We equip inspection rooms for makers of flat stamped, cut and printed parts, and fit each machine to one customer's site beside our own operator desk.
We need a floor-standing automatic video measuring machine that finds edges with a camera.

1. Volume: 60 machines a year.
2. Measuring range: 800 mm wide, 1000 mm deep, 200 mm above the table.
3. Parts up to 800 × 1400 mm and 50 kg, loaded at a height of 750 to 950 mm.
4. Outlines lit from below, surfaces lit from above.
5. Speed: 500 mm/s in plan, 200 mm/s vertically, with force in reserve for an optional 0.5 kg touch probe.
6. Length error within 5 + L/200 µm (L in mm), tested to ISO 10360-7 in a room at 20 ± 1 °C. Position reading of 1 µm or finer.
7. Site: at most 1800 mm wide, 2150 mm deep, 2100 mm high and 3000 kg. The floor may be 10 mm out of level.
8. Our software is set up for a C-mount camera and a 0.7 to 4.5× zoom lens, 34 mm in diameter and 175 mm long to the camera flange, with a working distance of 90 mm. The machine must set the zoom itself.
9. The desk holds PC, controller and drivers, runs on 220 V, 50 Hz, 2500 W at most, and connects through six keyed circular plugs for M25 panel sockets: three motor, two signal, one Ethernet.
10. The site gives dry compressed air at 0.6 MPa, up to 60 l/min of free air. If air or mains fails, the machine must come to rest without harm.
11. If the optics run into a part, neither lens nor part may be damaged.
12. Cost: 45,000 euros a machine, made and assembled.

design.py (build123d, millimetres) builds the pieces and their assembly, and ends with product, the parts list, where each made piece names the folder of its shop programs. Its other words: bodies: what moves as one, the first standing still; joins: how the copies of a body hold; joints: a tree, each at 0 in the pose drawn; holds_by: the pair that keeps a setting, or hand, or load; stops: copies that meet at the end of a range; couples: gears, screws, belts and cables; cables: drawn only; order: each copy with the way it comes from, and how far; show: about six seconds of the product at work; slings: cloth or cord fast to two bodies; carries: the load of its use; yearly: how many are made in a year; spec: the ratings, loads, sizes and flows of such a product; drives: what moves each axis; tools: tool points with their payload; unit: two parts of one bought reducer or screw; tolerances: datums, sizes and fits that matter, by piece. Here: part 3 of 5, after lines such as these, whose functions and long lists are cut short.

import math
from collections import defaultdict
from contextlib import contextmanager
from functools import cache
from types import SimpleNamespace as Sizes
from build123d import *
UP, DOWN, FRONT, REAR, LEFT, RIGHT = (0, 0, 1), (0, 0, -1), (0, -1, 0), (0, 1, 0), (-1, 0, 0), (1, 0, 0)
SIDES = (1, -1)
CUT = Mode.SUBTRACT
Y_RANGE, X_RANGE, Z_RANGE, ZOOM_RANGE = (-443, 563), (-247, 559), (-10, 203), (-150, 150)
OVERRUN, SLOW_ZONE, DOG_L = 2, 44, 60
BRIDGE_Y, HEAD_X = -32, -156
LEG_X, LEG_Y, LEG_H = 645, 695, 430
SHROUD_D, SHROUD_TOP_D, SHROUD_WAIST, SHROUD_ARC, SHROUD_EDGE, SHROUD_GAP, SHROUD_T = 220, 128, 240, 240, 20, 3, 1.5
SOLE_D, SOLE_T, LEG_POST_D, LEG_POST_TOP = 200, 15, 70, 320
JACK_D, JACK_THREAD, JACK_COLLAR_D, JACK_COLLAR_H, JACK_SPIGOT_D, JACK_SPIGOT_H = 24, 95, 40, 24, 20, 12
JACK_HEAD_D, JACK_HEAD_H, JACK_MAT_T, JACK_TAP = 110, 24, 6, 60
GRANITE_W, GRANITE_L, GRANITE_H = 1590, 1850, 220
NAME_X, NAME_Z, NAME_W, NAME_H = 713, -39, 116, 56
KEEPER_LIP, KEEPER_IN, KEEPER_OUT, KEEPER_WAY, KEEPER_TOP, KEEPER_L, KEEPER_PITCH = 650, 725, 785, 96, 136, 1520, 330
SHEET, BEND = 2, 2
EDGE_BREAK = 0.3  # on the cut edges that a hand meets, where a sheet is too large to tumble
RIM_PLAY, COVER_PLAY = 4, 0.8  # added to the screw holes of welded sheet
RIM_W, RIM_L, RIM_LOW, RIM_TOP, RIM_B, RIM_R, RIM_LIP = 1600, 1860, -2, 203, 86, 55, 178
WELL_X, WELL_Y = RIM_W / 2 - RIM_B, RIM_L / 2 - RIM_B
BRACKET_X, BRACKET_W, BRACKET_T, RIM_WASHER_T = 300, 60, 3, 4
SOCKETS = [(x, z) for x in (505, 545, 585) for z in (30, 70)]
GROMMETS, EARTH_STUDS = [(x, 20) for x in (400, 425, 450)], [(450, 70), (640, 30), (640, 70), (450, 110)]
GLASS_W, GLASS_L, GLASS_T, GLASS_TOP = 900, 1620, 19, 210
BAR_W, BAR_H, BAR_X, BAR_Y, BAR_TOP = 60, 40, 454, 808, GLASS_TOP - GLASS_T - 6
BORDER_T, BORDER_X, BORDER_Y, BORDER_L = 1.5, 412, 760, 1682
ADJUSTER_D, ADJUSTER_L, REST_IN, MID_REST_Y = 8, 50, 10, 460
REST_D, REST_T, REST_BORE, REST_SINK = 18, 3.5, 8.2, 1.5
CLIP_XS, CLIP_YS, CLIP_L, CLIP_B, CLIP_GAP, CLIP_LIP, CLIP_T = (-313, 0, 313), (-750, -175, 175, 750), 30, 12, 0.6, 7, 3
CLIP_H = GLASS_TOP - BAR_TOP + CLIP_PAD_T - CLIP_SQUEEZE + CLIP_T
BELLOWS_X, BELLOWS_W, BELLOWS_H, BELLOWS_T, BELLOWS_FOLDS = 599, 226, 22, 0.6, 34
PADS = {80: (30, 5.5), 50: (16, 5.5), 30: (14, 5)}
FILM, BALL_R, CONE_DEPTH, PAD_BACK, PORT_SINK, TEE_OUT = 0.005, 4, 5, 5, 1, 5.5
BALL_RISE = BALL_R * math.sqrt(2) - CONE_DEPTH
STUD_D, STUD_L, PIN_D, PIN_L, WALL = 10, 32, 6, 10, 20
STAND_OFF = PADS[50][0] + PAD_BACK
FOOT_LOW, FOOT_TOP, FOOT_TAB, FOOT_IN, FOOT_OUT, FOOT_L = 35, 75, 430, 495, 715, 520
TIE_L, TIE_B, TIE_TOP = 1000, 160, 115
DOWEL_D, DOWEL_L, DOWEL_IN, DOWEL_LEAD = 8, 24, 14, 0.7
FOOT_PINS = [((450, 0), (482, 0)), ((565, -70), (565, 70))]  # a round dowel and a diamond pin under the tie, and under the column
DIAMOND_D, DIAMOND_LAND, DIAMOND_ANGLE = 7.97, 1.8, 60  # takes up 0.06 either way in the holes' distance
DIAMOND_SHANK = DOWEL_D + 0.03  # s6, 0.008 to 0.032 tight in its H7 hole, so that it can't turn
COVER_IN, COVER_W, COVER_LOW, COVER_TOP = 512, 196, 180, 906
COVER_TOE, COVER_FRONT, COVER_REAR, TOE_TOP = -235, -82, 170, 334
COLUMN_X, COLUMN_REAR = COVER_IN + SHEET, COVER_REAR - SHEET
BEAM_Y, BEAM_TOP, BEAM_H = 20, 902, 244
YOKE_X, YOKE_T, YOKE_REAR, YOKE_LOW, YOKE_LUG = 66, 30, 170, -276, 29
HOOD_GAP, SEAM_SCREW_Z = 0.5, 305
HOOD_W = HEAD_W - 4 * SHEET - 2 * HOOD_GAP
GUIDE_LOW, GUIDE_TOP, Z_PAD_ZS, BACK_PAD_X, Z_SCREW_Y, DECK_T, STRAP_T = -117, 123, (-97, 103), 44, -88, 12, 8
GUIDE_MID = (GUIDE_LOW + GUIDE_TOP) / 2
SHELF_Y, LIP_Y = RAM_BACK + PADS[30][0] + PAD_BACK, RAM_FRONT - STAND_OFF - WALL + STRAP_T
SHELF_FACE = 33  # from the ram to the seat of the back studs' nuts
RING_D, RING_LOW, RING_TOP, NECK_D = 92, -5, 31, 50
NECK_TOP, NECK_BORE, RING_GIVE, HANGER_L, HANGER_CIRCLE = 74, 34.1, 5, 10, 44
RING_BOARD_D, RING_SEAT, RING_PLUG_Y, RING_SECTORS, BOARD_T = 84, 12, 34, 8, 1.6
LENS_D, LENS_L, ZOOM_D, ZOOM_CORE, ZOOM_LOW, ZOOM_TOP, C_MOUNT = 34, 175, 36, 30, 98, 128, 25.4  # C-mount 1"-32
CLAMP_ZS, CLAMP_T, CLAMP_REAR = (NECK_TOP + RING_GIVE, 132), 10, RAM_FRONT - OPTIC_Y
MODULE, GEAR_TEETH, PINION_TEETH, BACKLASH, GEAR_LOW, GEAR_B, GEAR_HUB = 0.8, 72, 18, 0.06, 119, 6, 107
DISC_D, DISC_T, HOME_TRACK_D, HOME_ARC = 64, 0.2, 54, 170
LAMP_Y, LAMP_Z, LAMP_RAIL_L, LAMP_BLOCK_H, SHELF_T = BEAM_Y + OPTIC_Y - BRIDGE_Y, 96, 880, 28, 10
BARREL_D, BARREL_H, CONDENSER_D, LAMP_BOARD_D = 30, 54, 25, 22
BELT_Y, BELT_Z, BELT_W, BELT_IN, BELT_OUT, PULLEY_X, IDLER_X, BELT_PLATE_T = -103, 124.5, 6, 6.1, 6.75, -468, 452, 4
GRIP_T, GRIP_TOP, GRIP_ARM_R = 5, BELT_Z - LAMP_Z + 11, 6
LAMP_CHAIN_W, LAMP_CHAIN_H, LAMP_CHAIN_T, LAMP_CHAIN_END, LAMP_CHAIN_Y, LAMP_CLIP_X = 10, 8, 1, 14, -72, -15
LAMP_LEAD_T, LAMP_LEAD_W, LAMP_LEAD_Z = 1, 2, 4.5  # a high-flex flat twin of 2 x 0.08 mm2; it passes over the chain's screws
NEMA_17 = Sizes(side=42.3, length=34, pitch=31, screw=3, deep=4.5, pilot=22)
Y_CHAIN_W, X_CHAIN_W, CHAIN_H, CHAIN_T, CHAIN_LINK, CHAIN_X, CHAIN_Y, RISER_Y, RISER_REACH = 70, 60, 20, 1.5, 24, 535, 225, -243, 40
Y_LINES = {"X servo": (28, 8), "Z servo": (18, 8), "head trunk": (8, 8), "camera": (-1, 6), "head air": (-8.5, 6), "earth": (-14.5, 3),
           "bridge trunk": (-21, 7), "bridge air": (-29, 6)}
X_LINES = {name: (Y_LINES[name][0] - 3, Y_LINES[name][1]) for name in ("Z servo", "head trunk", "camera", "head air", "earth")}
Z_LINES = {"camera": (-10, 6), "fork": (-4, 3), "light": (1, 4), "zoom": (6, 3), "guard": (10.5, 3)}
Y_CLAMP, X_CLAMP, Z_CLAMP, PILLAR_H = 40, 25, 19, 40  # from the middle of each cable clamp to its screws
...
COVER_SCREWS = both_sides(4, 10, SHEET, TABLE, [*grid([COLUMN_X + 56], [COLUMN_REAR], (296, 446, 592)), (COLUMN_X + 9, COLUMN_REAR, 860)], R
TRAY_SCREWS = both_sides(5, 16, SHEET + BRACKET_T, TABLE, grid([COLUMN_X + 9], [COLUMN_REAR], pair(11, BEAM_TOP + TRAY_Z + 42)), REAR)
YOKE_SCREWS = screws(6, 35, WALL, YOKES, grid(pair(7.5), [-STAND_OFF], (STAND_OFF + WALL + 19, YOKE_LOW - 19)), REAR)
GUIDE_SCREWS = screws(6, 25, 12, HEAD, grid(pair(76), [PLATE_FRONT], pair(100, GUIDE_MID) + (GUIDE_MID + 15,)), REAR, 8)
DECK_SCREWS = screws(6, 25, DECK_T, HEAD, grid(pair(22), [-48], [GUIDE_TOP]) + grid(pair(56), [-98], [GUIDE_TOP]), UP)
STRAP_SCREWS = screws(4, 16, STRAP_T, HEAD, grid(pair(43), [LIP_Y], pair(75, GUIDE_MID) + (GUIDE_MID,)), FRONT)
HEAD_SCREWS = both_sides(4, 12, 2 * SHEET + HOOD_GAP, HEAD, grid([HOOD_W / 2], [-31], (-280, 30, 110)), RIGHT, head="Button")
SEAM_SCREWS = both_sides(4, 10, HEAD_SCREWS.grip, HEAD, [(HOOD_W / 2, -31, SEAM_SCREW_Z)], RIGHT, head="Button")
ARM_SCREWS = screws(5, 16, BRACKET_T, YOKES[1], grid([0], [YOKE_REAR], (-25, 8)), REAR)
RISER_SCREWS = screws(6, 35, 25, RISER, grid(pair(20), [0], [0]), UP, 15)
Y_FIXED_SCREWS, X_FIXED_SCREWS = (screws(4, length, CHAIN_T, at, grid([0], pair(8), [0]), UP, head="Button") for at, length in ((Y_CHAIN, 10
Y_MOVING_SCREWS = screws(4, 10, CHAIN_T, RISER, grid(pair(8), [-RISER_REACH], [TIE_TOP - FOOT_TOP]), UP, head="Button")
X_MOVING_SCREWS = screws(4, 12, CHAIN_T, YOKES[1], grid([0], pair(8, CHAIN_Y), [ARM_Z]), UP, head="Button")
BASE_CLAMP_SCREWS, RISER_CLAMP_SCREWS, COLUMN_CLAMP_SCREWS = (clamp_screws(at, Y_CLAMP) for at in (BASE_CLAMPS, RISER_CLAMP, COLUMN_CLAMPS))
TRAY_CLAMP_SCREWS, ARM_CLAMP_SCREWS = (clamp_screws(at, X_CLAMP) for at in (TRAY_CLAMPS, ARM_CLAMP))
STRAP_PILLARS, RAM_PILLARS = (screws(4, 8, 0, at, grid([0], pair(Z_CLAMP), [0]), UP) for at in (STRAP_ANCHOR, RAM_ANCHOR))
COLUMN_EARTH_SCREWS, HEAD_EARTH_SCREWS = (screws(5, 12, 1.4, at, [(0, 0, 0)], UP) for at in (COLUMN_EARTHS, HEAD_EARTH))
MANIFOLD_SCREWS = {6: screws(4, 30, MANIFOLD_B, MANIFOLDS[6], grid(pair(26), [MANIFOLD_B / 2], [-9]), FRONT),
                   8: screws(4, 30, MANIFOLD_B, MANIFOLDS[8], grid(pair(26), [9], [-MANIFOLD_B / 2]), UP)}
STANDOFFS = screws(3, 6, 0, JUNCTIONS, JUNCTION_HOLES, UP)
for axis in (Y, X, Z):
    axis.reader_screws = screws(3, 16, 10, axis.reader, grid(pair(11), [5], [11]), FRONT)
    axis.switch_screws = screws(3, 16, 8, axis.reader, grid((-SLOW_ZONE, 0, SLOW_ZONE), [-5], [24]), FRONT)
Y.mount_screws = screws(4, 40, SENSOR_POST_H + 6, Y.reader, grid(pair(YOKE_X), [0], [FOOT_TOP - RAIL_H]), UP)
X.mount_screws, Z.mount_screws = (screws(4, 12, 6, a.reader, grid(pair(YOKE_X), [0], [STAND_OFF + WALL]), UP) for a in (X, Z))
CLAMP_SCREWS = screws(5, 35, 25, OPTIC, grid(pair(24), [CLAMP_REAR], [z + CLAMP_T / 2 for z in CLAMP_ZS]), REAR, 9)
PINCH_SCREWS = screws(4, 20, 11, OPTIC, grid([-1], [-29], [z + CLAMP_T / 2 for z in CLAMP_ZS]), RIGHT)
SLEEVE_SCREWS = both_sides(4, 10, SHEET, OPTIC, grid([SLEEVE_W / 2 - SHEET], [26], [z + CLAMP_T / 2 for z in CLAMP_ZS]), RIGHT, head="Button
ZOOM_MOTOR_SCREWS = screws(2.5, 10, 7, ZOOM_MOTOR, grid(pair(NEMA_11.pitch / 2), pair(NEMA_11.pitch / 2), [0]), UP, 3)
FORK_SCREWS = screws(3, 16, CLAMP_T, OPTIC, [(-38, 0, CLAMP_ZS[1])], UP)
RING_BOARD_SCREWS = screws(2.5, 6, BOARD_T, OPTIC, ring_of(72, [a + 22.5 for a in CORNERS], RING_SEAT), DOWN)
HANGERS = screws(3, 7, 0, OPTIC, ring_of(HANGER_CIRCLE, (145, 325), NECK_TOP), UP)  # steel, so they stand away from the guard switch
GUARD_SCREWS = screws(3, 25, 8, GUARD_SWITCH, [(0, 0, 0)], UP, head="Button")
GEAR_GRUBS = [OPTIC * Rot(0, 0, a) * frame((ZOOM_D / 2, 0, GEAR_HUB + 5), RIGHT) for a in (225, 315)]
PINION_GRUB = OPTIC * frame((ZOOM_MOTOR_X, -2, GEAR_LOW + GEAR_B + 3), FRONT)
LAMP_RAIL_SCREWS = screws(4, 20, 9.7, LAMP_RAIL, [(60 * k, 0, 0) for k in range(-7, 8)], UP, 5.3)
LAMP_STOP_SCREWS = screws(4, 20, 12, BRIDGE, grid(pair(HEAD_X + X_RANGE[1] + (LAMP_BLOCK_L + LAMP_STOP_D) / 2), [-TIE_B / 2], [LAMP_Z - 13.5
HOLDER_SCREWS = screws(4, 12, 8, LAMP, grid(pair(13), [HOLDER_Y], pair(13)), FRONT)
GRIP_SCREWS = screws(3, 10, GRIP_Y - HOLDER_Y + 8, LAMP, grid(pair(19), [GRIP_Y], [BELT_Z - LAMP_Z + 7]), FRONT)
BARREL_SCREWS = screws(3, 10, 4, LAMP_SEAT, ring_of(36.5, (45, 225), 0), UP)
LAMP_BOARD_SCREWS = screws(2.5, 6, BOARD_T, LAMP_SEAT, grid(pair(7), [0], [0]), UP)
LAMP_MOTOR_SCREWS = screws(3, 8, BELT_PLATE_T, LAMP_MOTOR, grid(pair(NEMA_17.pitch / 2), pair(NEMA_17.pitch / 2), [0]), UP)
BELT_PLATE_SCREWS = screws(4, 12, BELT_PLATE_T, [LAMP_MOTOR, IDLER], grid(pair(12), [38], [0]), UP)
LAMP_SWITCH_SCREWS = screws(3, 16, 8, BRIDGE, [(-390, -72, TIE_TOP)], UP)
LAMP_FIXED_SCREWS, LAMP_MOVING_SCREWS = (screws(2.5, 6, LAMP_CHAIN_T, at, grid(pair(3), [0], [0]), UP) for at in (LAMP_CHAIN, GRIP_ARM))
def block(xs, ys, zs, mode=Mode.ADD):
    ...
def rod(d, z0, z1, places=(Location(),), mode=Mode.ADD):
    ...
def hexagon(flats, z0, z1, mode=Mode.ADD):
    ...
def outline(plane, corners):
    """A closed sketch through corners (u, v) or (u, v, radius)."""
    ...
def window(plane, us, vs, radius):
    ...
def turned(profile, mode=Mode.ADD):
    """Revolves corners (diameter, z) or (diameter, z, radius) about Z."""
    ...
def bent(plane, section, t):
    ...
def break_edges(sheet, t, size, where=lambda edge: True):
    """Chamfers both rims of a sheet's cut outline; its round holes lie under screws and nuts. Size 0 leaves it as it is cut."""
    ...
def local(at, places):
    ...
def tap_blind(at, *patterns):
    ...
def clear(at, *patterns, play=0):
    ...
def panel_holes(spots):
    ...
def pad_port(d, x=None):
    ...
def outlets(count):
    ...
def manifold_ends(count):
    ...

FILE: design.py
def make_lamp_motor_plate():
    with BuildPart() as plate:
        extrude(window(Plane.XY, pair(23), (-23, 47), 4), BELT_PLATE_T)
        Hole(NEMA_17.pilot / 2 + 0.15)
        clear(LAMP_MOTOR, LAMP_MOTOR_SCREWS, BELT_PLATE_SCREWS)
    return plate.part


def make_idler_plate():
    with BuildPart() as plate:
        extrude(outline(Plane.XY, whole([(10, -10, 6), (23, 28, 4), (23, 47, 4)])), BELT_PLATE_T)
        Hole(2.5)
        with BuildSketch():  # slots to tension the belt
            with Locations(*[m.position for m in local(IDLER, BELT_PLATE_SCREWS.mouths[2:])]):
                SlotCenterToCenter(6, METRIC[4][1])
        extrude(amount=BELT_PLATE_T, mode=CUT)
    return plate.part


def pulley(hub, bore):
    with BuildPart() as wheel:
        turned([(bore, -4.5), (16, -4.5), (16, -3.5), (2 * BELT_IN, -3.5), (2 * BELT_IN, 3.5), (16, 3.5), (16, 4.5 + hub), (bore, 4.5 + hub)])
        rod(1.2, *pair(3.5), [Pos(*p) for p in ring_of(2 * BELT_IN - 0.3, range(9, 360, 18), 0)], CUT)
        if hub:
            rod(3, 0, 8, [frame((0, 0, 8), REAR)], CUT)
    return wheel.part


def make_lamp_pulley():
    return pulley(7, 5)


def make_idler_wheel():
    return pulley(0, 5.1)


def make_idler_stud():
    with BuildPart() as stud:
        turned([(0, -10), (5, -10), (5, -5.5), (8, -5.5), (8, -4.6), (5, -4.6), (5, 4.6), (8.5, 4.6), (8.5, 8), (0, 8)])
        hexagon(3, 5.5, 8, CUT)
    return stud.part


def make_lamp_belt():
    with BuildPart() as belt:  # teeth left off
        with BuildSketch():
            SlotCenterToCenter(IDLER_X - PULLEY_X, 2 * BELT_OUT)
            SlotCenterToCenter(IDLER_X - PULLEY_X, 2 * BELT_IN, mode=CUT)
        extrude(amount=BELT_W / 2, both=True)
    return belt.part


# ---------------------------------------------------------------- Cable ways and boards

Y_LOOP = Sizes(bend=354, end=Y_CHAIN.position.Y - RISER.position.Y + RISER_REACH, rise=TIE_TOP, width=Y_CHAIN_W)
X_LOOP = Sizes(bend=406, end=YOKE_X - HEAD_X, rise=ARM_Z - TRAY_Z, width=X_CHAIN_W)
LAMP_LOOP = Sizes(bend=133, end=HEAD_X, rise=LAMP_Z + GRIP_TOP - TIE_TOP)

def chain_link(width):
    with BuildPart() as link:
        extrude(window(Plane.XZ, pair(CHAIN_LINK / 2 - 4), (0.3, CHAIN_H), 1), width / 2, both=True)
        block(pair(CHAIN_LINK), pair(width / 2 - CHAIN_T), (CHAIN_T - 0.3, CHAIN_H - CHAIN_T), CUT)
    return link.part


def energy_chain(loop):
    """A moulded band with film hinges. From its fixed end at the origin it runs along +x, turns up and comes back."""
    top = loop.rise + CHAIN_H
    radius, steps = top / 2, round(math.pi * top / 2 / CHAIN_LINK) - 1
    links = [Pos(x, 0, 0) for x in range(loop.bend - 12, 20, -CHAIN_LINK)]
    links += [Pos(loop.bend, 0, radius) * Rot(0, -180 * (k + 0.5) / steps, 0) * Pos(0, 0, -radius) for k in range(steps)]
    links += [Pos(x, 0, top) * Rot(0, 180, 0) for x in range(loop.bend - 12, int(loop.end) + 40, -CHAIN_LINK)]
    with BuildPart() as chain:
        with BuildSketch(Plane.XZ):
            with Locations((0, radius)):
                SlotCenterToCenter(2 * loop.bend, top)
                SlotCenterToCenter(2 * loop.bend, top - 2 * CHAIN_T, mode=CUT)
        extrude(amount=loop.width / 2 - 4, both=True)
        block((-2 * loop.bend, -15), pair(loop.width), (0, top), CUT)
        block((-15, loop.end + 15), pair(loop.width), (radius, top), CUT)
        block((loop.end - 15, loop.end + 30), pair(loop.width / 2), (loop.rise, top))  # the moving end, open over its screws
        block((loop.end - 15, loop.end + 30), pair(loop.width / 2 - CHAIN_T), (loop.rise + CHAIN_T, top - CHAIN_T), CUT)
        block(pair(15, loop.end), pair(loop.width / 2 - CHAIN_T), (loop.rise + CHAIN_T, top), CUT)
        add([at * chain_link(loop.width) for at in links])
        rod(METRIC[4][1], 0, CHAIN_T, [Pos(x, y, z) for x, z in ((0, 0), (loop.end, loop.rise)) for y in pair(8)], CUT)
    return chain.part


def make_y_energy_chain():
    return energy_chain(Y_LOOP)


def make_x_energy_chain():
    return energy_chain(X_LOOP)


def make_lamp_energy_chain():
    """A micro chain, open over the screws at both ends. Its links are drawn as one duct"""
    loop, end, low = LAMP_LOOP, LAMP_CHAIN_END / 2, LAMP_CHAIN_H / 2
    with BuildPart() as chain:
        with BuildLine(Plane.XZ) as path:
            Line((-end, low), (loop.bend, low))
            CenterArc((loop.bend, low + loop.rise / 2), loop.rise / 2, -90, 180)
            Line((loop.bend, low + loop.rise), (loop.end - end, low + loop.rise))
        with BuildSketch(Plane.YZ.offset(-end)) as section:
            with Locations((0, low)):
                Rectangle(LAMP_CHAIN_W, LAMP_CHAIN_H)
                Rectangle(LAMP_CHAIN_W - 2 * LAMP_CHAIN_T, LAMP_CHAIN_H - 2 * LAMP_CHAIN_T, mode=CUT)
        sweep(section.sketch, path.wire())
        for x, z in ((0, 0), (loop.end, loop.rise)):
            block(pair(end, x), pair(LAMP_CHAIN_W / 2 - LAMP_CHAIN_T), (z + LAMP_CHAIN_T, z + LAMP_CHAIN_H), CUT)
        clear(LAMP_CHAIN, LAMP_FIXED_SCREWS, LAMP_MOVING_SCREWS)
    return chain.part


def cable_clamp(lines, half):
    """Two bars with a rubber-lined way for each line, drawn shut as one"""
    with BuildPart() as clamp:
        extrude(window(Plane.XY, pair(8), pair(half + 5), 2), CHAIN_H)
        for lane, d in lines.values():
            rod(d, *pair(8), [frame((0, lane, CHAIN_H / 2), RIGHT)], CUT)
        clear(Location(), clamp_screws(Location(), half))
    return clamp.part


def make_y_cable_clamp():
    return cable_clamp(Y_LINES, Y_CLAMP)


def make_x_cable_clamp():
    return cable_clamp(X_LINES, X_CLAMP)


def make_z_cable_clamp():
    return cable_clamp(Z_LINES, Z_CLAMP)


def make_clamp_pillar():
    with BuildPart() as pillar:
        hexagon(7, 0, PILLAR_H)
        rod(4, -8, 0)
        rod(4, PILLAR_H - 8, PILLAR_H, mode=CUT)
    return pillar.part


def make_chain_riser():
    with BuildPart() as riser:
        block(pair(Y_CLAMP + 6), (-RISER_REACH - 15, 15), (0, TIE_TOP - FOOT_TOP))
        clear(RISER, RISER_SCREWS)
        tap_blind(RISER, Y_MOVING_SCREWS, RISER_CLAMP_SCREWS)
    return riser.part


def make_chain_tray(edge_break=EDGE_BREAK):
    with BuildPart() as tray:
        extrude(bent(Plane.YZ, TRAY_SECTION, BRACKET_T), TRAY_L / 2, both=True)
        extrude(window(Plane.XY.offset(TRAY_Z), pair(COVER_IN + 1), (0, CHAIN_Y - X_CHAIN_W / 2 - 3), 4), 70, both=True, mode=CUT)  # the hood passes here
        for s in SIDES:
            extrude(window(Plane.XY.offset(TRAY_Z), pair(100, s * (COVER_IN + 130)), (0, CHAIN_Y - X_CHAIN_W / 2 - 3), 4), 70, both=True, mode=CUT)
        break_edges(tray.part, BRACKET_T, edge_break)
        clear(BEAM, TRAY_SCREWS, play=COVER_PLAY)
        rod(METRIC[X_FIXED_SCREWS.d][1], -BRACKET_T, 0, local(BEAM, X_FIXED_SCREWS.mouths + TRAY_CLAMP_SCREWS.mouths), CUT)
    return tray.part


def make_chain_arm():
    with BuildPart() as arm:
        extrude(bent(Plane.YZ.offset(-10), ARM_SECTION, BRACKET_T), 44)
        clear(YOKES[1], ARM_SCREWS)
        rod(METRIC[X_MOVING_SCREWS.d][1], -BRACKET_T, 0, local(YOKES[1], X_MOVING_SCREWS.mouths + ARM_CLAMP_SCREWS.mouths), CUT)
    return arm.part


def make_junction_board():
    with BuildPart() as board:
        block(pair(JUNCTION_L / 2), pair(JUNCTION_B / 2), (0, BOARD_T))
        rod(JUNCTION_HOLE_D, 0, BOARD_T, [Pos(*p) for p in JUNCTION_HOLES], CUT)
    return board.part


def make_standoff():
    with BuildPart() as standoff:
        hexagon(5.5, 0, STANDOFF_H)
        rod(3, -6, 0)
        rod(3, STANDOFF_H - 8, STANDOFF_H, mode=CUT)
    return standoff.part


def make_panel_socket():
    with BuildPart() as socket:
        turned([(0, -14), (25, -14), (25, 0), (31, 0), (31, 3), (23, 3), (23, 18), (19, 18), (19, 6), (0, 6)])
        rod(1, 6, 14, [Pos(*p) for p in ring_of(13, range(0, 360, 30), 0)])
        block(pair(1), (8.3, 10), (6, 18))  # key
    return socket.part


def make_socket_nut():
    with BuildPart() as nut:
        hexagon(30, 0, 4)
        Hole(12.5)
    return nut.part


def make_grommet():
    with BuildPart() as grommet:
        turned([(6.5, 2), (16, 2, 1), (16, 0), (11, 0), (11, -SHEET), (12.4, -SHEET), (10, -SHEET - 3), (6.5, -SHEET - 3)])
    return grommet.part


def make_cable_bush():
    with BuildPart() as bush:
        turned([(4.5, 1.5), (10, 1.5, 0.7), (10, 0), (BUSH_D, 0), (BUSH_D, -4.5), (BUSH_D - 1, -5), (4.5, -5)])
    return bush.part


def make_cable_clip():
    with BuildPart() as clip:
        block(pair(3), pair(7), (0, 1))
        block(pair(3), pair(3), (0, 6))
        block(pair(3), pair(LAMP_LEAD_W / 2 + 0.1), pair(LAMP_LEAD_T / 2, LAMP_LEAD_Z), CUT)
    return clip.part


def make_earth_lug():
    with BuildPart() as lug:
        rod(9.5, 0, 0.8)
        block((0, 10), pair(2), (0, 0.8))
        rod(5, 9, 17, [frame((0, 0, 2.5), RIGHT)])
        rod(3.2, 9, 17, [frame((0, 0, 2.5), RIGHT)], CUT)
        Hole(2.65)
    return lug.part


# ---------------------------------------------------------------- Standard parts

def make_lock_washer():
    with BuildPart() as washer:
        rod(10, 0, 0.6)
        Hole(2.65)
        with PolarLocations(5, 8):
            Box(2.4, 1.4, 2, mode=CUT)
    return washer.part


def make_cap_screw(d, length):
    _, _, head, key, _ = METRIC[d]
    with BuildPart() as screw:
        turned([(0, -length), (0.8 * d, -length), (d, 0.1 * d - length), (d, 0), (head, 0), (head, 0.9 * d), (head - 0.2 * d, d), (0, d)])
        hexagon(key, 0.45 * d, d, CUT)
    return screw.part


def make_button_screw(d, length):
    with BuildPart() as screw:
        with BuildSketch(Plane.XZ):
            with BuildLine():
                Polyline((0.39 * d, 0.55 * d), (0, 0.55 * d), (0, -length), (d / 2, -length), (d / 2, 0), (0.95 * d, 0), (0.95 * d, 0.08 * d))
                RadiusArc((0.39 * d, 0.55 * d), (0.95 * d, 0.08 * d), 1.1 * d)
            make_face()
        revolve(axis=Axis.Z)
        hexagon(0.625 * d, 0.2 * d, d, CUT)
    return screw.part


def make_countersunk_screw(d, length):
    with BuildPart() as screw:
        turned([(0, -length), (0.8 * d, -length), (d, 0.1 * d - length), (d, -0.62 * d), (2.24 * d, 0), (0, 0)])
        hexagon(0.6 * d, -0.36 * d, 0, CUT)
    return screw.part


def make_set_screw(d, length):
    with BuildPart() as screw:
        turned([(0, -length), (0.76 * d, -length), (d, 0.12 * d - length), (d, 0), (0, 0)])
        hexagon(d / 2, -d / 2, 0, CUT)
    return screw.part


def washer(bore, d, t):
    with BuildPart() as ring:
        rod(d, 0, t)
        Hole(bore / 2)
    return ring.part


def make_rim_washer():
    return washer(8.4, 21, RIM_WASHER_T)


def make_cover_spacer():
    return washer(6, 12, HOOD_GAP)


def hexagon_nut(d, flats, height):
    with BuildPart() as nut:
        hexagon(flats, 0, height)
        turned([(d, 0), (flats, 0), (1.2 * flats, 0.1 * d), (1.2 * flats, height - 0.1 * d), (flats, height), (d, height)], Mode.INTERSECT)
    return nut.part


def make_chain_nut():
    with BuildPart() as nut:
        add(hexagon_nut(4, 7, 3.2))
        turned([(4, 3.2), (6.6, 3.2), (5.6, 5), (4, 5)])
    return nut.part


def make_guard_nut():
    with BuildPart() as nut:
        add(hexagon_nut(3, 5.5, 2.4))
        turned([(3, 2.4), (5.2, 2.4), (4.4, 4), (3, 4)])
    return nut.part


def make_clinch_nut():
    with BuildPart() as nut:
        turned([(4, -0.9), (CLINCH_HOLE, -0.9), (CLINCH_HOLE, 0), (7.9, 0), (7.9, 2), (4, 2)])
    return nut.part


def make_levelling_nut():
    return hexagon_nut(ADJUSTER_D, 13, 4)


def make_stud_nut():
    return hexagon_nut(STUD_D, 16, 5)


def make_earth_nut():
    return hexagon_nut(5, 8, 4.7)


def make_jack_nut():
    return hexagon_nut(JACK_D, 36, 12)


def make_dowel():
    with BuildPart() as dowel:
        rod(DOWEL_D, 0, DOWEL_L)
        chamfer(dowel.edges().filter_by(GeomType.CIRCLE), DOWEL_LEAD)
    return dowel.part


def make_diamond_pin():
    """Its head bears on two lands across X and is relieved along Y, toward the round dowel."""
    land = math.sqrt(DIAMOND_D ** 2 - DIAMOND_LAND ** 2) / 2
    slant = math.tan(math.radians(DIAMOND_ANGLE / 2))
    tip = land + DIAMOND_LAND / 2 / slant
    with BuildPart() as pin:
        rod(DIAMOND_D, DOWEL_IN, DOWEL_L)
        chamfer(pin.edges().group_by(Axis.Z)[-1], DOWEL_LEAD)
        extrude(outline(Plane.XY, [(tip, 0), (0, tip * slant), (-tip, 0), (0, -tip * slant)]), DOWEL_L, mode=Mode.INTERSECT)
        rod(DIAMOND_SHANK, 0, DOWEL_IN)
        chamfer(pin.edges().group_by(Axis.Z)[0], DOWEL_LEAD)
    return pin.part


# ---------------------------------------------------------------- Where each copy goes, in the order of assembly

PLACES, BODIES, JOINS, STOPS, BENCHES = defaultdict(list), defaultdict(list), [], [], [[]]
BALL_SEATS = defaultdict(dict)


def copies(piece, body, places):
    names = []
    for at in places if isinstance(places, list) else [places]:
        PLACES[piece].append(at)
        names.append(f"{piece}-{len(PLACES[piece])}")
    BODIES[body] += names
    return names


def step(names, *moves):
    """moves: (direction, distance), from the place outward."""
    path = [list(Vector(out) * far) for out, far in moves]
    BENCHES[-1].append({"put": names} | ({"path": path} if len(moves) > 1 else {"from": list(moves[0][0]), "travel": moves[0][1]} if moves else {}))
    return names


def put(piece, body, places, *moves):
    return step(copies(piece, body, places), *moves)


@contextmanager
def bench(title, *moves):
    """What is put inside is built aside first, and then goes in as one."""
    BENCHES.append([])
    yield
    steps = BENCHES.pop()
    BENCHES[-1].append({"group": title, "steps": steps})
    step(["@" + title], *moves)


def join(how, these, those):
    JOINS.extend([a, b, how] for a, b in zip(these, those * len(these) if len(those) == 1 else those))


def insert(piece, body, places, travel, *further):
    """Puts each copy in along its own axis."""
    by_way = defaultdict(list)
    for at in places:
        by_way[tuple(round(c, 6) + 0 for c in way(at, UP))].append(at)
    return [name for out, group in by_way.items() for name in put(piece, body, group, (out, travel), *further)]


def fasten(body, p, *further, which=slice(None)):
    """Screws of the drives and set screws go in with medium thread locker."""
    return insert(f"{p.head} screw M{p.d}x{p.length}", body, [m * Pos(0, 0, p.grip) for m in p.mouths[which]], p.length + p.sink + 1, *further)


def set_screws(body, d, length, tips):
    return insert(f"Set screw M{d}x{length}", body, [at * Pos(0, 0, length) for at in tips], length + 6)


def fit_pads(d, body, places, *moves):
    for at in places:
        with bench(f"air pad {d}, {len(PLACES[f'Air pad {d}']) + 1}", *[(out or way(at, DOWN), far) for out, far in moves]):
            _, *BALL_SEATS[at]["retainer"] = step(copies(f"Air pad {d}", body, at) + copies(f"Pad retainer {d}", body, at * Pos(0, 0, PADS[d][0])))
            first, second = next(run for run in AIR_RUNS if any(pad is at for pad in run))
            ports = [at * pad_port(d, x) for x in (UP, DOWN)]
            insert("Air tee" if at is first else "Air elbow", body, [max(ports, key=lambda p: way(p, REAR).dot(first.position - second.position))], 10)


def fit_studs(d, body, places, wall_end):
    for at in places:
        BALL_SEATS[at]["ball"] = insert("Ball stud", body, [at * Pos(0, 0, PADS[d][0] + BALL_RISE)], 80)
    insert("Stud nut", body, [at * Pos(0, 0, wall_end) for at in places], 55)


def fit_pins(d, body, places, host):
    for at in places:
        BALL_SEATS[at]["ball"] = put("Ball pin", body, at * Pos(0, 0, PADS[d][0] + BALL_RISE), (way(at, DOWN), 22))
        join("press", BALL_SEATS[at]["ball"], host)


def fit_scale(a, body, host):
    out, beyond = way(a.reader, UP), DOG_L / 2 - OVERRUN
    join("glue", put(f"{a.name} scale tape", body, a.reader * Pos(0, 12, 0), (out, 20)), host)
    join("glue", put("Switch dog", body, [a.reader * Pos(x, -9, 0) for x in (a.range[0] - beyond, a.range[1] + beyond)], (out, 20)), host)


def fit_sensors(a, body):
    """The read head, and in a row: slow-down minus, the limit for both ends, slow-down plus, which is also home."""
    with bench(f"{a.name} sensors", (way(a.reader, UP), 60)):
        put("Sensor mount", body, a.reader)
        put("Read head", body, a.reader, (way(a.reader, REAR), 30))
        fasten(body, a.reader_screws)
        insert("Proximity switch", body, [frame(m.position, way(m, UP), way(a.reader, LEFT)) for m in a.switch_screws.mouths], 30)
        fasten(body, a.switch_screws)
    fasten(body, a.mount_screws)


def fit_earth_lugs(body, places):
    for piece, gap in (("Lock washer", 0), ("Earth lug", 0.6)):
        insert(piece, body, [at * Pos(0, 0, gap) for at in places], 70)


def fit_z_clamp(body, at, pillars, tiers):
    for k in range(tiers):
        insert("Clamp pillar", body, [m * Pos(0, 0, k * PILLAR_H) for m in pillars.mouths], 20)
    insert("Z cable clamp", body, [at], 20)
    fasten(body, clamp_screws(at, Z_CLAMP, 20))


def fit_bearing(bearing, body, spin, at):
    rings = copies(f"Bearing {bearing[0]} outer ring", body, at) + copies(f"Bearing {bearing[0]} inner ring", spin, at)
    return step(rings, (way(at, UP), 40))


def build_drive(a, body, mover):
    n, spin, out, back = a.name, f"{a.name} screw", way(a.at, UP), way(a.at, DOWN)
    put(f"{n} drive housing", body, a.at)
    for k in (2, 1):
        fit_bearing(a.fixed, body, spin, a.at * Pos(0, 0, -k * a.fixed[3]))
    cap = put(f"{n} bearing cap", body, a.at, (out, 30))
    fasten(body, a.cap_screws)
    if a is not X:
        ring = put(f"{n} buffer", body, a.at * Pos(0, 0, CAP_T), (out, 30))
        join("glue", ring, cap)
        STOPS.append({"joint": n, "at": a.range[1], "between": [f"{n} ball nut-1", *ring]})
    with bench(f"{n} screw and nut", (out, 130)):
        screw, nut = step(copies(f"{n} ball screw", spin, a.at) + copies(f"{n} ball nut", mover, a.nut_at))
        with bench(f"{n} nut mount", (out, a.thread_l)):
            bracket = put(f"{n} nut bracket", mover, a.nut_at)
            put(f"Flexure link M{a.nut_bolt}", mover, [a.nut_at * Pos(*p) for p in a.nut_holes], (back, 20))
        fasten(mover, a.nut_screws, (way(a.nut_at, RIGHT), 60), which=slice(0, 2))
        fasten(mover, a.nut_screws, (way(a.nut_at, LEFT), 60), which=slice(2, 4))
        if a is X:
            right = put("Right screw boot", body, a.at * Pos(0, 0, CAP_T), (back, a.thread_l))
            left = put("Left screw boot", body, a.nut_at * Pos(0, 0, LINK_L + a.bracket_l), (out, a.thread_l))
            join("glue", right * 2 + left * 2, [*cap, nut, *bracket, "X end block-1"])
    put(f"{n} lock nut", spin, a.at * Pos(0, 0, -2 * a.fixed[3]), (back, a.housing_l))
    hubs = put(f"{n} coupling", spin, a.coupling_at, (back, a.housing_l))
    _, rotor = step(copies(f"{n} servo stator", body, a.motor_at) + copies(f"{n} servo rotor", spin, a.motor_at), (back, 50))
    fasten(body, a.motor_screws)
    fasten(spin, a.coupling_screws, (way(a.at, REAR), 40))
    join("clamp", hubs * 2, [screw, rotor])


def fit_end_block(a, body):
    n, spin, out = a.name, f"{a.name} screw", way(a.at, UP)
    with bench(f"{n} end block", (out, 90)):
        support = put(f"{n} end block", body, a.end_at)
        if a is not X:
            ring = put(f"{n} buffer", body, a.end_at * Pos(0, 0, -a.buffer[1]), (-out, 20))
            join("glue", ring, support)
            STOPS.append({"joint": n, "at": a.range[0], "between": [f"{n} nut bracket-1", *ring]})
    fit_bearing(a.floating, body, spin, a.at * Pos(0, 0, a.thread_l))
    join("snap", put(f"{n} circlip", spin, a.at * Pos(0, 0, a.thread_l + a.floating[3]), (out, 30 if a is Y else 20)), [f"{n} ball screw-1"])


def build_base():
    mats, head_z = [], LEG_H - JACK_MAT_T - JACK_HEAD_H
    for k, at in enumerate(LEGS):
        with bench(f"leg {k + 1}", *[(UP, 500)][:k]):
            sole = put("Leg sole", "base", at)
            join("weld", put("Leg post", "base", at * Pos(0, 0, SOLE_T), (UP, 30)), sole)  # MIG fillet all round
            put("Leg shroud", "base", at, (UP, 340))
            with bench(f"jack {k + 1}", (UP, 60)):
                screw = put("Jack screw", "base", at * Pos(0, 0, head_z))
                put("Jack nut", "base", at * Pos(0, 0, LEG_POST_TOP + SHROUD_T), (DOWN, 70))
            head = put("Jack head", "base", at * Pos(0, 0, head_z), (UP, 30))
            mats += put("Jack mat", "base", at * Pos(0, 0, LEG_H - JACK_MAT_T), (UP, 30))
        join("rests", head, screw)
        join("glue", mats[-1:], head)
    granite = step(copies("Granite base", "base", TABLE) + copies("Granite inserts", "base", TABLE), (UP, 100))[:1]
    join("rests", granite * 4, mats)
    join("glue", put("Name plate", "base", TABLE * frame((NAME_X, -GRANITE_L / 2, NAME_Z), FRONT, RIGHT), (FRONT, 20)), granite)
    rail = put("Centre rail", "base", TABLE, (UP, 100))
    fasten("base", RAIL_SCREWS)
    fit_scale(Y, "base", rail)
    join("glue", insert("Temperature sensor", "base", [RAIL_SENSOR], 20), rail)
    with bench("Y drive", (UP, 150)):
        build_drive(Y, "base", "bridge")
        fit_end_block(Y, "base")
    fasten("base", Y.housing_screws)
    fasten("base", Y.end_screws)
    insert("Y cable clamp", "base", BASE_CLAMPS, 100)
    fasten("base", BASE_CLAMP_SCREWS)


def build_lamp_slide():
    put("Lamp rail", "bridge", LAMP_RAIL, (FRONT, 40))
    fasten("bridge", LAMP_RAIL_SCREWS)
    put("Lamp rail carriage", "lamp", LAMP_RAIL * Pos(HEAD_X, 0, 0), (LEFT, 400))
    put("Lamp home switch", "bridge", frame(LAMP_SWITCH_SCREWS.mouths[0].position, UP, LEFT), (UP, 30))
    fasten("bridge", LAMP_SWITCH_SCREWS)
    stops = insert("Lamp stop", "bridge", LAMP_STOP_SCREWS.mouths, 40)
    fasten("bridge", LAMP_STOP_SCREWS)
    STOPS.extend({"joint": "lamp", "at": end, "between": ["Lamp rail carriage-1", stop]} for end, stop in zip(X_RANGE, stops))
    belt_level = Pos(0, 0, BELT_Z - TIE_TOP)
    with bench("lamp motor", (FRONT, 80)):
        put("Lamp motor plate", "bridge", LAMP_MOTOR)
        step(copies("Lamp stator", "bridge", LAMP_MOTOR) + copies("Lamp rotor", "lamp pulley", LAMP_MOTOR), (DOWN, 40))
        fasten("bridge", LAMP_MOTOR_SCREWS)
        put("Lamp pulley", "lamp pulley", LAMP_MOTOR * belt_level, (UP, 30))
        set_screws("lamp pulley", 3, 5, [LAMP_MOTOR * belt_level * frame((0, 2, 8), REAR)])
    put("Idler plate", "bridge", IDLER, (UP, 40))
    fasten("bridge", BELT_PLATE_SCREWS)
    step(copies("Idler stud", "bridge", IDLER * belt_level) + copies("Idler wheel", "idler", IDLER * belt_level), (UP, 40))
    BENCHES[-1].append({"put": copies("Lamp belt", "bridge", BRIDGE * Pos((PULLEY_X + IDLER_X) / 2, BELT_Y, BELT_Z)), "in_place": "wound"})
    put("Lamp holder", "lamp", LAMP, (FRONT, 40))
    fasten("lamp", HOLDER_SCREWS)
    put("Belt grip", "lamp", LAMP, (REAR, 2), (UP, 40))
    fasten("lamp", GRIP_SCREWS)
    put("Lamp energy chain", "bridge", LAMP_CHAIN, (UP, 50))
    fasten("bridge", LAMP_FIXED_SCREWS, (UP, 7), (REAR, 20))
    fasten("lamp", LAMP_MOVING_SCREWS)
    for body, host in (("bridge", "Lower tie-1"), ("lamp", "Lamp holder-1")):
        join("glue", put("Cable clip", body, CABLE_CLIPS[body], (UP, 20)), [host])
    put("Lamp board", "lamp", LAMP_SEAT, (UP, 50))
    fasten("lamp", LAMP_BOARD_SCREWS)
    barrel = put("Lamp barrel", "lamp", LAMP_SEAT, (UP, 60))
    fasten("lamp", BARREL_SCREWS)
    join("glue", insert("Cable bush", "lamp", [CABLE_BUSHES["lamp"]], 15), barrel)
    join("glue", put("Condenser", "lamp", LAMP_SEAT * Pos(0, 0, BARREL_H - 5), (UP, 20)), barrel)


def build_bridge():
    fit_pads(80, "bridge", LIFT_PADS, (UP, 100))
    for k, at in enumerate(FEET):
        two = slice(2 * k, 2 * k + 2)
        with bench(f"foot {k + 1}", (UP, 100)):
            foot = put("Foot plate", "bridge", at)
            fit_studs(50, "bridge", HOLD_PADS[two], STAND_OFF + WALL)
            for dowel, diamond in FOOT_PINS:
                across = (Vector(diamond) - Vector(dowel)).cross(Vector(UP))
                for piece, spot in (("Dowel", dowel), ("Diamond pin", diamond)):
                    join("press", put(piece, "bridge", at * frame((*spot, FOOT_TOP - DOWEL_IN), UP, across), (UP, 30)), foot)
            fit_studs(80, "bridge", LIFT_PADS[two], FOOT_LOW + WALL)
    fit_pads(50, "bridge", HOLD_PADS, (UP, 60))
    put("Keeper rail", "base", [TABLE * turn * Pos(KEEPER_IN, 0, 0) for turn in TURNS], (UP, 150))
    fasten("base", KEEPER_SCREWS)
    with bench("saddle", (UP, 120)):
        put("Saddle", "bridge", BRIDGE)
        fit_studs(50, "bridge", SIDE_PADS, STAND_OFF + WALL)
        fit_pads(50, "bridge", SIDE_PADS, (None, 8), (DOWN, 70))
    with bench("lower tie", (UP, 150)):
        put("Lower tie", "bridge", BRIDGE)
        build_lamp_slide()
    for pattern in (TIE_SCREWS, SADDLE_SCREWS, Y.bracket_screws):
        fasten("bridge", pattern)
    insert("Sensor post", "bridge", Y.mount_screws.mouths, 60)
    fit_sensors(Y, "bridge")
    fit_manifold(6, "Bridge manifold", "bridge", UP)
    fit_junction_board(0, "bridge")
    put("Chain riser", "bridge", RISER, (UP, 100))
    fasten("bridge", RISER_SCREWS)
    put("Y energy chain", "base", Y_CHAIN, (FRONT, 130), (UP, 160))
    fasten("base", Y_FIXED_SCREWS)
    fasten("bridge", Y_MOVING_SCREWS)
    insert("Y cable clamp", "bridge", [RISER_CLAMP], 40)
    fasten("bridge", RISER_CLAMP_SCREWS)
    for side, at in zip(("Right", "Left"), COLUMNS):
        put(f"{side} column", "bridge", at, (UP, 100))
    fasten("bridge", COLUMN_SCREWS, (RIGHT, 80), which=slice(0, 4))
    fasten("bridge", COLUMN_SCREWS, (LEFT, 80), which=slice(4, 8))
    fit_earth_lugs("bridge", COLUMN_EARTHS)
    fasten("bridge", COLUMN_EARTH_SCREWS)
    insert("Y cable clamp", "bridge", COLUMN_CLAMPS + LEFT_CLAMPS, 40)
    fasten("bridge", COLUMN_CLAMP_SCREWS)
    fasten("bridge", clamp_screws(LEFT_CLAMPS, Y_CLAMP))
    for s, at in zip(SIDES, COLUMNS):
        put("Inner cheek", "bridge", at * Pos(-s * SHEET / 2, 0, 0), ((-s, 0, 0), 40))
    fasten("bridge", CHEEK_SCREWS)
    beam = put("Beam", "bridge", BEAM, (UP, 300))
    put("Beam shim", "bridge", BEAM * Pos(-COLUMN_X, 0, 0), (UP, 300))
    fasten("bridge", BEAM_SCREWS)
    # With the bridge squared and the screws tight, the dowel holes are drilled and reamed from outside, through each column into the beam.
    join("press", insert("Dowel", "bridge", [at * Pos(0, 0, -DOWEL_IN) for at in BEAM_PINS], 100), beam)
    join("glue", insert("Temperature sensor", "bridge", [BEAM_SENSOR], 60), beam)
    insert("X buffer", "bridge", X_BUFFERS, 30, (REAR, 60))
    STOPS.extend({"joint": "X", "at": end, "between": [f"Yoke-{k}", f"X buffer-{k}"]} for k, end in zip((2, 1), X_RANGE))
    fit_scale(X, "bridge", beam)


def fit_manifold(count, piece, body, out):
    with bench(piece.lower(), (out, 60)):
        put(piece, body, MANIFOLDS[count])
        inlet, blind = (MANIFOLDS[count] * end for end in manifold_ends(count))
        insert("Tube fitting 6", body, [inlet], 20)
        set_screws(body, 8, 8, [blind * Pos(0, 0, -8)])  # the plug, set in anaerobic thread sealant
        insert("Tube fitting 4", body, [MANIFOLDS[count] * port for port in outlets(count)], 20)
    fasten(body, MANIFOLD_SCREWS[count])


def fit_junction_board(k, body):
    insert("Standoff", body, STANDOFFS.mouths[4 * k:4 * k + 4], 20)
    insert("Junction board", body, [JUNCTIONS[k] * Pos(0, 0, STANDOFF_H)], 40)
    fasten(body, screws(3, 8, BOARD_T, JUNCTIONS[k] * Pos(0, 0, STANDOFF_H), JUNCTION_HOLES, UP))

def build_optics():
    step(copies("Zoom lens barrel", "ram", OPTIC) + copies("Zoom lens ring", "zoom ring", OPTIC))
    with bench("zoom gear", (DOWN, 140)):
        gear = put("Zoom gear", "zoom ring", OPTIC)
        join("glue", put("Encoder disc", "zoom ring", OPTIC * Pos(0, 0, GEAR_HUB - DISC_T), (DOWN, 20)), gear)
    set_screws("zoom ring", 3, 5, GEAR_GRUBS)
    with bench("zoom motor", (UP, 80)):
        plate = put("Zoom plate", "ram", OPTIC)
        join("glue", insert("Cable bush", "ram", [CABLE_BUSHES["ram"], CABLE_BUSHES["ram"] * frame((0, 0, -CLAMP_T), DOWN)], 15), plate)
        step(copies("Zoom stator", "ram", ZOOM_MOTOR) + copies("Zoom rotor", "zoom pinion", ZOOM_MOTOR), (UP, 40))
        fasten("ram", ZOOM_MOTOR_SCREWS)
        put("Zoom pinion", "zoom pinion", PINION, (DOWN, 30))
        set_screws("zoom pinion", 3, 4, [PINION_GRUB])
    put("Optical fork", "ram", OPTIC, (LEFT, 50))
    fasten("ram", FORK_SCREWS)
    with bench("ring light", (DOWN, 100)):
        housing = put("Ring light housing", "ring light", OPTIC)
        put("Ring light board", "ring light", RING_BOARD, (DOWN, 30))
        fasten("ring light", RING_BOARD_SCREWS)
        join("glue", put("Diffuser", "ring light", OPTIC * Pos(0, 0, RING_LOW + 1), (DOWN, 20)), housing)
        with bench("lens clamp", (UP, 30)):
            clamp = put("Lens clamp", "ram", OPTIC)
            insert("Proximity switch", "ram", [GUARD_SWITCH], 20)
            fasten("ram", GUARD_SCREWS)
            insert("Guard nut", "ram", [GUARD_SWITCH * frame((0, 0, -CLAMP_T), DOWN)], 12)
        hangers = insert("Shoulder screw", "ring light", HANGERS.mouths, 30)
    STOPS.extend({"joint": "ring light", "at": end, "between": [piece, *clamp]} for end, piece in ((0, hangers[0]), (RING_GIVE, housing[0])))
    fasten("ram", PINCH_SCREWS)
    join("clamp", clamp + plate, ["Zoom lens barrel-1"])
    put("Camera", "ram", OPTIC * Pos(0, 0, LENS_L), (UP, 20))


def build_z_unit():
    put("Z housing", "carriage", HEAD)
    fit_studs(30, "carriage", BACK_PADS, SHELF_FACE)
    fit_pads(30, "carriage", BACK_PADS, (None, 20), (UP, 260))
    plate = put("Carriage plate", "carriage", HEAD, (REAR, 30))
    fasten("carriage", GUIDE_SCREWS)
    fit_pins(50, "carriage", FRONT_PADS[:2], plate)
    fit_studs(50, "carriage", FRONT_PADS[2:], STAND_OFF + WALL)
    put("Z deck", "carriage", HEAD * Pos(0, Z_SCREW_Y, GUIDE_TOP), (UP, 30))
    fasten("carriage", DECK_SCREWS)
    with bench("Z drive", (FRONT, 170)):
        build_drive(Z, "carriage", "ram")
        fit_end_block(Z, "carriage")
    fasten("carriage", Z.housing_screws)
    fasten("carriage", Z.end_screws)
    with bench("ram", (DOWN, 450)):
        ram = put("Ram", "ram", HEAD)
        fit_scale(Z, "ram", ram)
        with bench("optics", (FRONT, 40)):
            build_optics()
        fasten("ram", CLAMP_SCREWS)
    fasten("ram", Z.bracket_screws)
    fit_pads(30, "carriage", BEVEL_PADS, (UP, 260))
    fit_studs(30, "carriage", BEVEL_PADS, LIP_FACE)
    put("Z strap", "carriage", HEAD * Pos(0, LIP_Y, GUIDE_MID), (FRONT, 60))
    fasten("carriage", STRAP_SCREWS)
    fit_sensors(Z, "carriage")
    fit_junction_board(1, "carriage")
    fit_manifold(8, "Head manifold", "carriage", REAR)
    fit_z_clamp("carriage", STRAP_CLAMP, STRAP_PILLARS, 1)
    fit_z_clamp("ram", RAM_CLAMP, RAM_PILLARS, 2)
    fit_earth_lugs("carriage", [HEAD_EARTH])
    fasten("carriage", HEAD_EARTH_SCREWS)
    fit_pads(50, "carriage", FRONT_PADS, (None, 50))


def build_head():
    with bench("Z unit", (FRONT, 250)):
        build_z_unit()
    put("Yoke", "carriage", YOKES, (REAR, 220))
    fasten("carriage", YOKE_SCREWS)
    for s, top, slope in zip(SIDES, TOP_PADS, SLOPE_PADS):
        fit_pads(50, "carriage", [top, slope], ((s, 0, 0), 80))
    fit_studs(50, "carriage", TOP_PADS + SLOPE_PADS, STAND_OFF + WALL)
    fit_sensors(X, "carriage")
    put("Chain arm", "carriage", YOKES[1], (REAR, 30))
    fasten("carriage", ARM_SCREWS)
    with bench("X drive", (REAR, 120)):
        build_drive(X, "bridge", "carriage")
    fasten("bridge", X.housing_screws)
    fit_end_block(X, "bridge")
    fasten("bridge", X.end_screws)
    fasten("carriage", X.bracket_screws)


def fit_head_covers():
    """Sheet seams are TIG welded and ground flush before painting. All covers are left bare at their screws, which earth them."""
    with bench("sleeve", (FRONT, 160)):
        sleeve = put("Ram sleeve", "ram", OPTIC)
        join("weld", put("Sleeve floor", "ram", OPTIC, (DOWN, 20)), sleeve)
    fasten("ram", SLEEVE_SCREWS)
    with bench("hood", (REAR, 320)):
        band = put("Hood band", "carriage", HEAD)
        cheeks = [put("Hood cheek", "carriage", HEAD * Pos(s * (HOOD_W + SHEET) / 2, 0, 0), ((s, 0, 0), 20)) for s in SIDES]
        join("weld", cheeks[0] + cheeks[1], band)
        join("glue", put("Window trim", "carriage", HEAD, (REAR, 60)), band)
        for s, cheek in zip(SIDES, cheeks):
            mouths = [m for m in HEAD_SCREWS.mouths + SEAM_SCREWS.mouths if s * way(m, UP).X > 0]
            join("press", insert("Clinch nut", "carriage", [mouths[-1] * Rot(180, 0, 0)], 10, (FRONT, 40)), cheek)
            join("glue", insert("Cover spacer", "carriage", [m * Pos(0, 0, SHEET) for m in mouths], 10), cheek)
    with bench("head cover", (FRONT, 300)):
        shell = put("Head cover", "carriage", HEAD)
        join("weld", put("Head crown", "carriage", HEAD, (UP, 40)) + put("Head floor", "carriage", HEAD, (DOWN, 20)), shell)
    fasten("carriage", HEAD_SCREWS)
    fasten("carriage", SEAM_SCREWS)


def fit_column_covers():
    for s, side, at in zip(SIDES, ("Right", "Left"), COLUMNS):
        with bench(f"{side.lower()} column cover", (UP, 25), ((s, 0, 0), 220)):
            band = put(f"{side} column band", "bridge", at)
            join("weld", put("Outer cheek", "bridge", at * Pos(s * (COVER_W - 1.5 * SHEET), 0, 0), ((s, 0, 0), 20)), band)
            if s > 0:
                join("glue", put("Slot trim", "bridge", at, (LEFT, 140)), band)
    fasten("bridge", COVER_SCREWS)
    put("Chain tray", "bridge", BEAM, (REAR, 130))
    fasten("bridge", TRAY_SCREWS)
    put("X energy chain", "bridge", X_CHAIN, (UP, 35), (REAR, 100))
    insert("X cable clamp", "bridge", TRAY_CLAMPS, 60)
    insert("X cable clamp", "carriage", [ARM_CLAMP], 10, (REAR, 80))
    for body, p in (("bridge", X_FIXED_SCREWS), ("bridge", TRAY_CLAMP_SCREWS), ("carriage", X_MOVING_SCREWS), ("carriage", ARM_CLAMP_SCREWS)):
        fasten(body, p)
        insert("Chain nut", body, [m * frame((0, 0, -BRACKET_T), DOWN) for m in p.mouths], 12)


def fit_rim():
    with bench("rim", (UP, 300), (RIGHT, 30), (UP, 1000)):  # it steps aside for the X servo
        front = put("Rim front", "base", RIM_ENDS[0])
        sides = [name for at in RIM_SIDES for name in put("Rim side", "base", at, (way(at, FRONT), 100))]
        rear = put("Rim rear", "base", RIM_ENDS[1], (REAR, 100))
        for panel, at in zip((front, rear), RIM_ENDS):
            join("weld", sides, panel)
            join("weld", put("Rim bracket", "base", [at * Pos(x, 0, 0) for x in pair(BRACKET_X)], (DOWN, 100)), panel)
        join("weld", put("Bellows guide", "base", [TABLE * turn * frame((WELL_X + 7, 0, RIM_LIP), FRONT, LEFT) for turn in TURNS], (DOWN, 200)), sides)
        insert("Panel socket", "base", panel_holes(SOCKETS), 30)
        put("Socket nut", "base", [at * Pos(0, 0, -SHEET - 4) for at in panel_holes(SOCKETS)], (FRONT, 100))
        insert("Grommet", "base", panel_holes(GROMMETS), 30)
        insert("Button screw M5x10", "base", panel_holes(EARTH_STUDS), 20)
        fit_earth_lugs("base", RIM_EARTHS)
        insert("Earth nut", "base", [at * Pos(0, 0, HEAD_EARTH_SCREWS.grip) for at in RIM_EARTHS], 20)
    insert("Rim washer", "base", [m * Pos(0, 0, BRACKET_T) for m in RIM_SCREWS.mouths], 250)
    fasten("base", RIM_SCREWS, (UP, 250))
    for piece, at, p in (("Air unit", AIR_UNIT, AIR_SCREWS), ("Air receiver", AIR_RECEIVER, RECEIVER_SCREWS)):
        put(piece, "base", at, (REAR, 80))
        fasten("base", p)


def build_table():
    fasten("base", POST_STUDS, (UP, 250))
    put("Table post", "base", POST_STUDS.mouths, (UP, 250))
    with bench("table frame", (UP, 75), (FRONT, 1900)):  # MIG, the angles stitched
        bars = put("Table side bar", "base", [TABLE * turn * Pos(BAR_X, 0, BAR_TOP) for turn in TURNS])
        for turn, bar in zip(TURNS, bars):
            join("weld", bars, put("Table cross bar", "base", TABLE * turn * Pos(0, BAR_Y, BAR_TOP), (UP, 80)))
            join("weld", put("Bellows guide", "base", TABLE * turn * frame((BAR_X + BAR_W / 2, 0, RIM_LIP), REAR, RIGHT), (way(turn, RIGHT), 20)), [bar])
        rests = [at * Pos(0, 0, GLASS_TOP - GLASS_T - BAR_TOP) for at in RESTS]
        levellers = set_screws("base", ADJUSTER_D, ADJUSTER_L, [at * frame((0, 0, REST_SINK - REST_T), DOWN) for at in rests])
        insert("Levelling nut", "base", [at * frame((0, 0, -BAR_H), DOWN) for at in RESTS], 15)
    fasten("base", POST_SCREWS, (UP, 60))
    for piece, y, panel in (("Front bellows", -WELL_Y, "Rim front-1"), ("Rear bellows", COVER_REAR, "Rim rear-1")):
        both = put(piece, "base", [TABLE * Pos(s * BELLOWS_X, y, RIM_LIP) for s in SIDES], (UP, 60))
        join("glue", both, [panel])  # the end plates hold by self-adhesive hook-and-loop tape and peel off for service
        join("glue", both, ["Right column band-1", "Left column band-1"])
    put("Side border", "base", [TABLE * turn * Pos(BORDER_X, 0, BAR_TOP) for turn in TURNS], (UP, 20))
    put("End border", "base", [TABLE * turn * Pos(0, BORDER_Y, BAR_TOP) for turn in TURNS], (UP, 40))
    join("rests", put("Glass rest", "base", rests, (UP, 40)), levellers)
    put("Table glass", "base", TABLE * Pos(0, 0, GLASS_TOP), (UP, 20), (FRONT, 1800))
    for k, at in enumerate(CLIPS):
        with bench(f"glass clip {k + 1}", (UP, 40)):
            clip = put("Glass clip", "base", at)
            join("glue", put("Clip pad", "base", at * Pos(0.5 - CLIP_LIP, 0, CLIP_H - CLIP_T), (DOWN, 40)), clip)
    fasten("base", CLIP_SCREWS)


build_base()
build_bridge()
build_head()
fit_head_covers()
fit_rim()
fit_column_covers()
build_table()
for ball_seat in BALL_SEATS.values():
    join("snap", ball_seat["retainer"], ball_seat["ball"])


# ---------------------------------------------------------------- Cables and air tubes

CABLES, AIR, POWER, SIGNAL, EARTH = [], "blue plastic", "orange plastic", "black rubber", "green and yellow plastic"


def on(body, at, *points):
    return [(body, point(at, *p)) for p in points]


def lead(d, finish, *legs):
    """A cable from corner to corner; each corner is a bend of up to six diameters' radius."""
    corners = [c for leg in legs for c in leg]
    runs = [b[1] - a[1] for a, b in zip(corners, corners[1:])]
    turns = [0, *(math.tan(math.radians(a.get_angle(b) / 2)) for a, b in zip(runs, runs[1:])), 0]
    room = [0.98 * run.length / max(a + b, 0.01) for run, a, b in zip(runs, turns, turns[1:])]
    through = [(*corners[0], runs[0])]
    for k, (body, corner) in enumerate(corners[1:-1]):
        reach = turns[k + 1] * min(6 * d, room[k], room[k + 1])
        through.append((body, corner - runs[k].normalized() * reach, runs[k]))
        if reach > 0.1:
            through.append((body, corner + runs[k + 1].normalized() * reach, runs[k + 1]))
    through.append((*corners[-1], runs[-1]))
    CABLES.append({"d": d, "finish": finish, "through": [[body, list(p), list(run.normalized())] for body, p, run in through]})


def from_socket(k):
    x, z = SOCKETS[k]
    return on("base", TABLE, (x, RIM_L / 2 - 14, z), (x, RIM_L / 2 - 30, z))


def from_air_unit(k):
    x, z = GROMMETS[k]
    y = GRANITE_L / 2 + 38
    return on("base", TABLE, (x, y, -56), (x, y, z), (x, RIM_L / 2 - 40 - 14 * (2 - k), z))


def from_lug(body, at, reach=32, rise=28):
    return on(body, at, (11, 0, 2.5), (17, 0, 2.5), (reach, 0, 2.5), (reach, 0, rise))


def clamped(body, clamps, lane, against=False):
    ends = [c for at in clamps for c in on(body, at, *grid((8, -8) if against else (-8, 8), [lane], [CHAIN_H / 2]))]
    return [ends[0], ends[-1]]


def chain_legs(fixed, moving, at, loop, lane, low=CHAIN_H / 2):
    radius = loop.rise / 2
    bend = [(loop.bend + x, lane, low + radius + z) for x, z, _ in ring_of(2.06 * radius, range(-75, 90, 30), 0)]
    return on(fixed, at, *bend[:3]) + on(moving, at, *bend[3:])


def y_run(name):
    """Along the granite and through the Y chain to the right foot."""
    lane = Y_LINES[name][0]
    return (on("base", TABLE, (CHAIN_X + lane, 826, CHAIN_H / 2)) + clamped("base", BASE_CLAMPS[::-1], lane)
            + chain_legs("base", "bridge", Y_CHAIN, Y_LOOP, lane) + clamped("bridge", [RISER_CLAMP], lane, against=True))


def into_the_cover(name, x=620):
    lane = Y_LINES[name][0]
    y = -199 - lane
    return y_run(name) + on("bridge", TABLE, (CHAIN_X + lane, y, 125), (x, y, 125), (x, y, 240 + lane / 2))


def up_the_column(name):
    lane = Y_LINES[name][0]
    return into_the_cover(name) + on("bridge", COLUMN_CLAMPS[0], (lane / 2 - 56, lane, CHAIN_H / 2)) + clamped("bridge", COLUMN_CLAMPS, lane)


def x_run(name):
    """From the column's upper clamp to the tray, and through the X chain into the hood."""
    lane, row, level, z = Y_LINES[name][0], X_LINES[name][0], BEAM_TOP + TRAY_Z + CHAIN_H / 2, ARM_Z + CHAIN_H / 2
    x, y, _ = point(COLUMN_CLAMPS[1], 0, lane, CHAIN_H / 2)
    return (on("bridge", TABLE, (x, y, 622), (x - lane, y, 680), (x - lane, y, level), (x - lane, BEAM_Y + CHAIN_Y - row, level))
            + clamped("bridge", TRAY_CLAMPS, row) + chain_legs("bridge", "carriage", X_CHAIN, X_LOOP, row) + clamped("carriage", [ARM_CLAMP], row, against=True)
            + on("carriage", HEAD, *[(12 - row, *p) for p in ((CHAIN_Y - row, z), (152, z), (152, 88), (62, 143))]))


def z_run(name, top):
    """Down beside the junction board, and from the strap's clamp to the ram's in an upright loop that rolls with the stroke."""
    lane = Z_LINES[name][0]
    x, y, _ = point(HEAD.inverse() * STRAP_CLAMP, 0, lane, CHAIN_H / 2)
    return (on("carriage", HEAD, (x, -211, top), (x, -211, -101), (x, y, -101)) + clamped("carriage", [STRAP_CLAMP], lane)
            + on("carriage", HEAD, (x, y, -52), (x, -264, 15 - 2 * lane)) + on("ram", HEAD, (lane, -264, 15 - 2 * lane))
            + on("ram", RAM_CLAMP, (-30, lane, CHAIN_H / 2)) + clamped("ram", [RAM_CLAMP], lane))


def to_plug(k, spot, rise=22):
    top = STANDOFF_H + BOARD_T
    return on(("bridge", "carriage")[k], JUNCTIONS[k], (*spot, top + rise), (*spot, top))


def servo_socket(body, a, out=30):
    return on(body, a.motor_at, *[(0, a.flange / 2 + 12 + far, 36 - a.motor_l) for far in (out, 0)])


def manifold_inlet(body, count, out):
    return on(body, MANIFOLDS[count] * manifold_ends(count)[0], (0, 0, out), (0, 0, 13), (0, 0, 8))


def pad_tube(body, count, port, route, d, pads):
    tees = [(body, point(at, d / 2 + TEE_OUT, 0, PADS[d][1])) for at in pads]
    tees.sort(key=lambda tee: (tee[1] - route[-1][1]).length)
    mouth = (body, tees[0][1] + (tees[0][1] - tees[1][1]).normalized() * 7)
    lead(4, AIR, on(body, MANIFOLDS[count] * outlets(count)[port], (0, 0, 8), (0, 0, 16)), route, [mouth], tees)
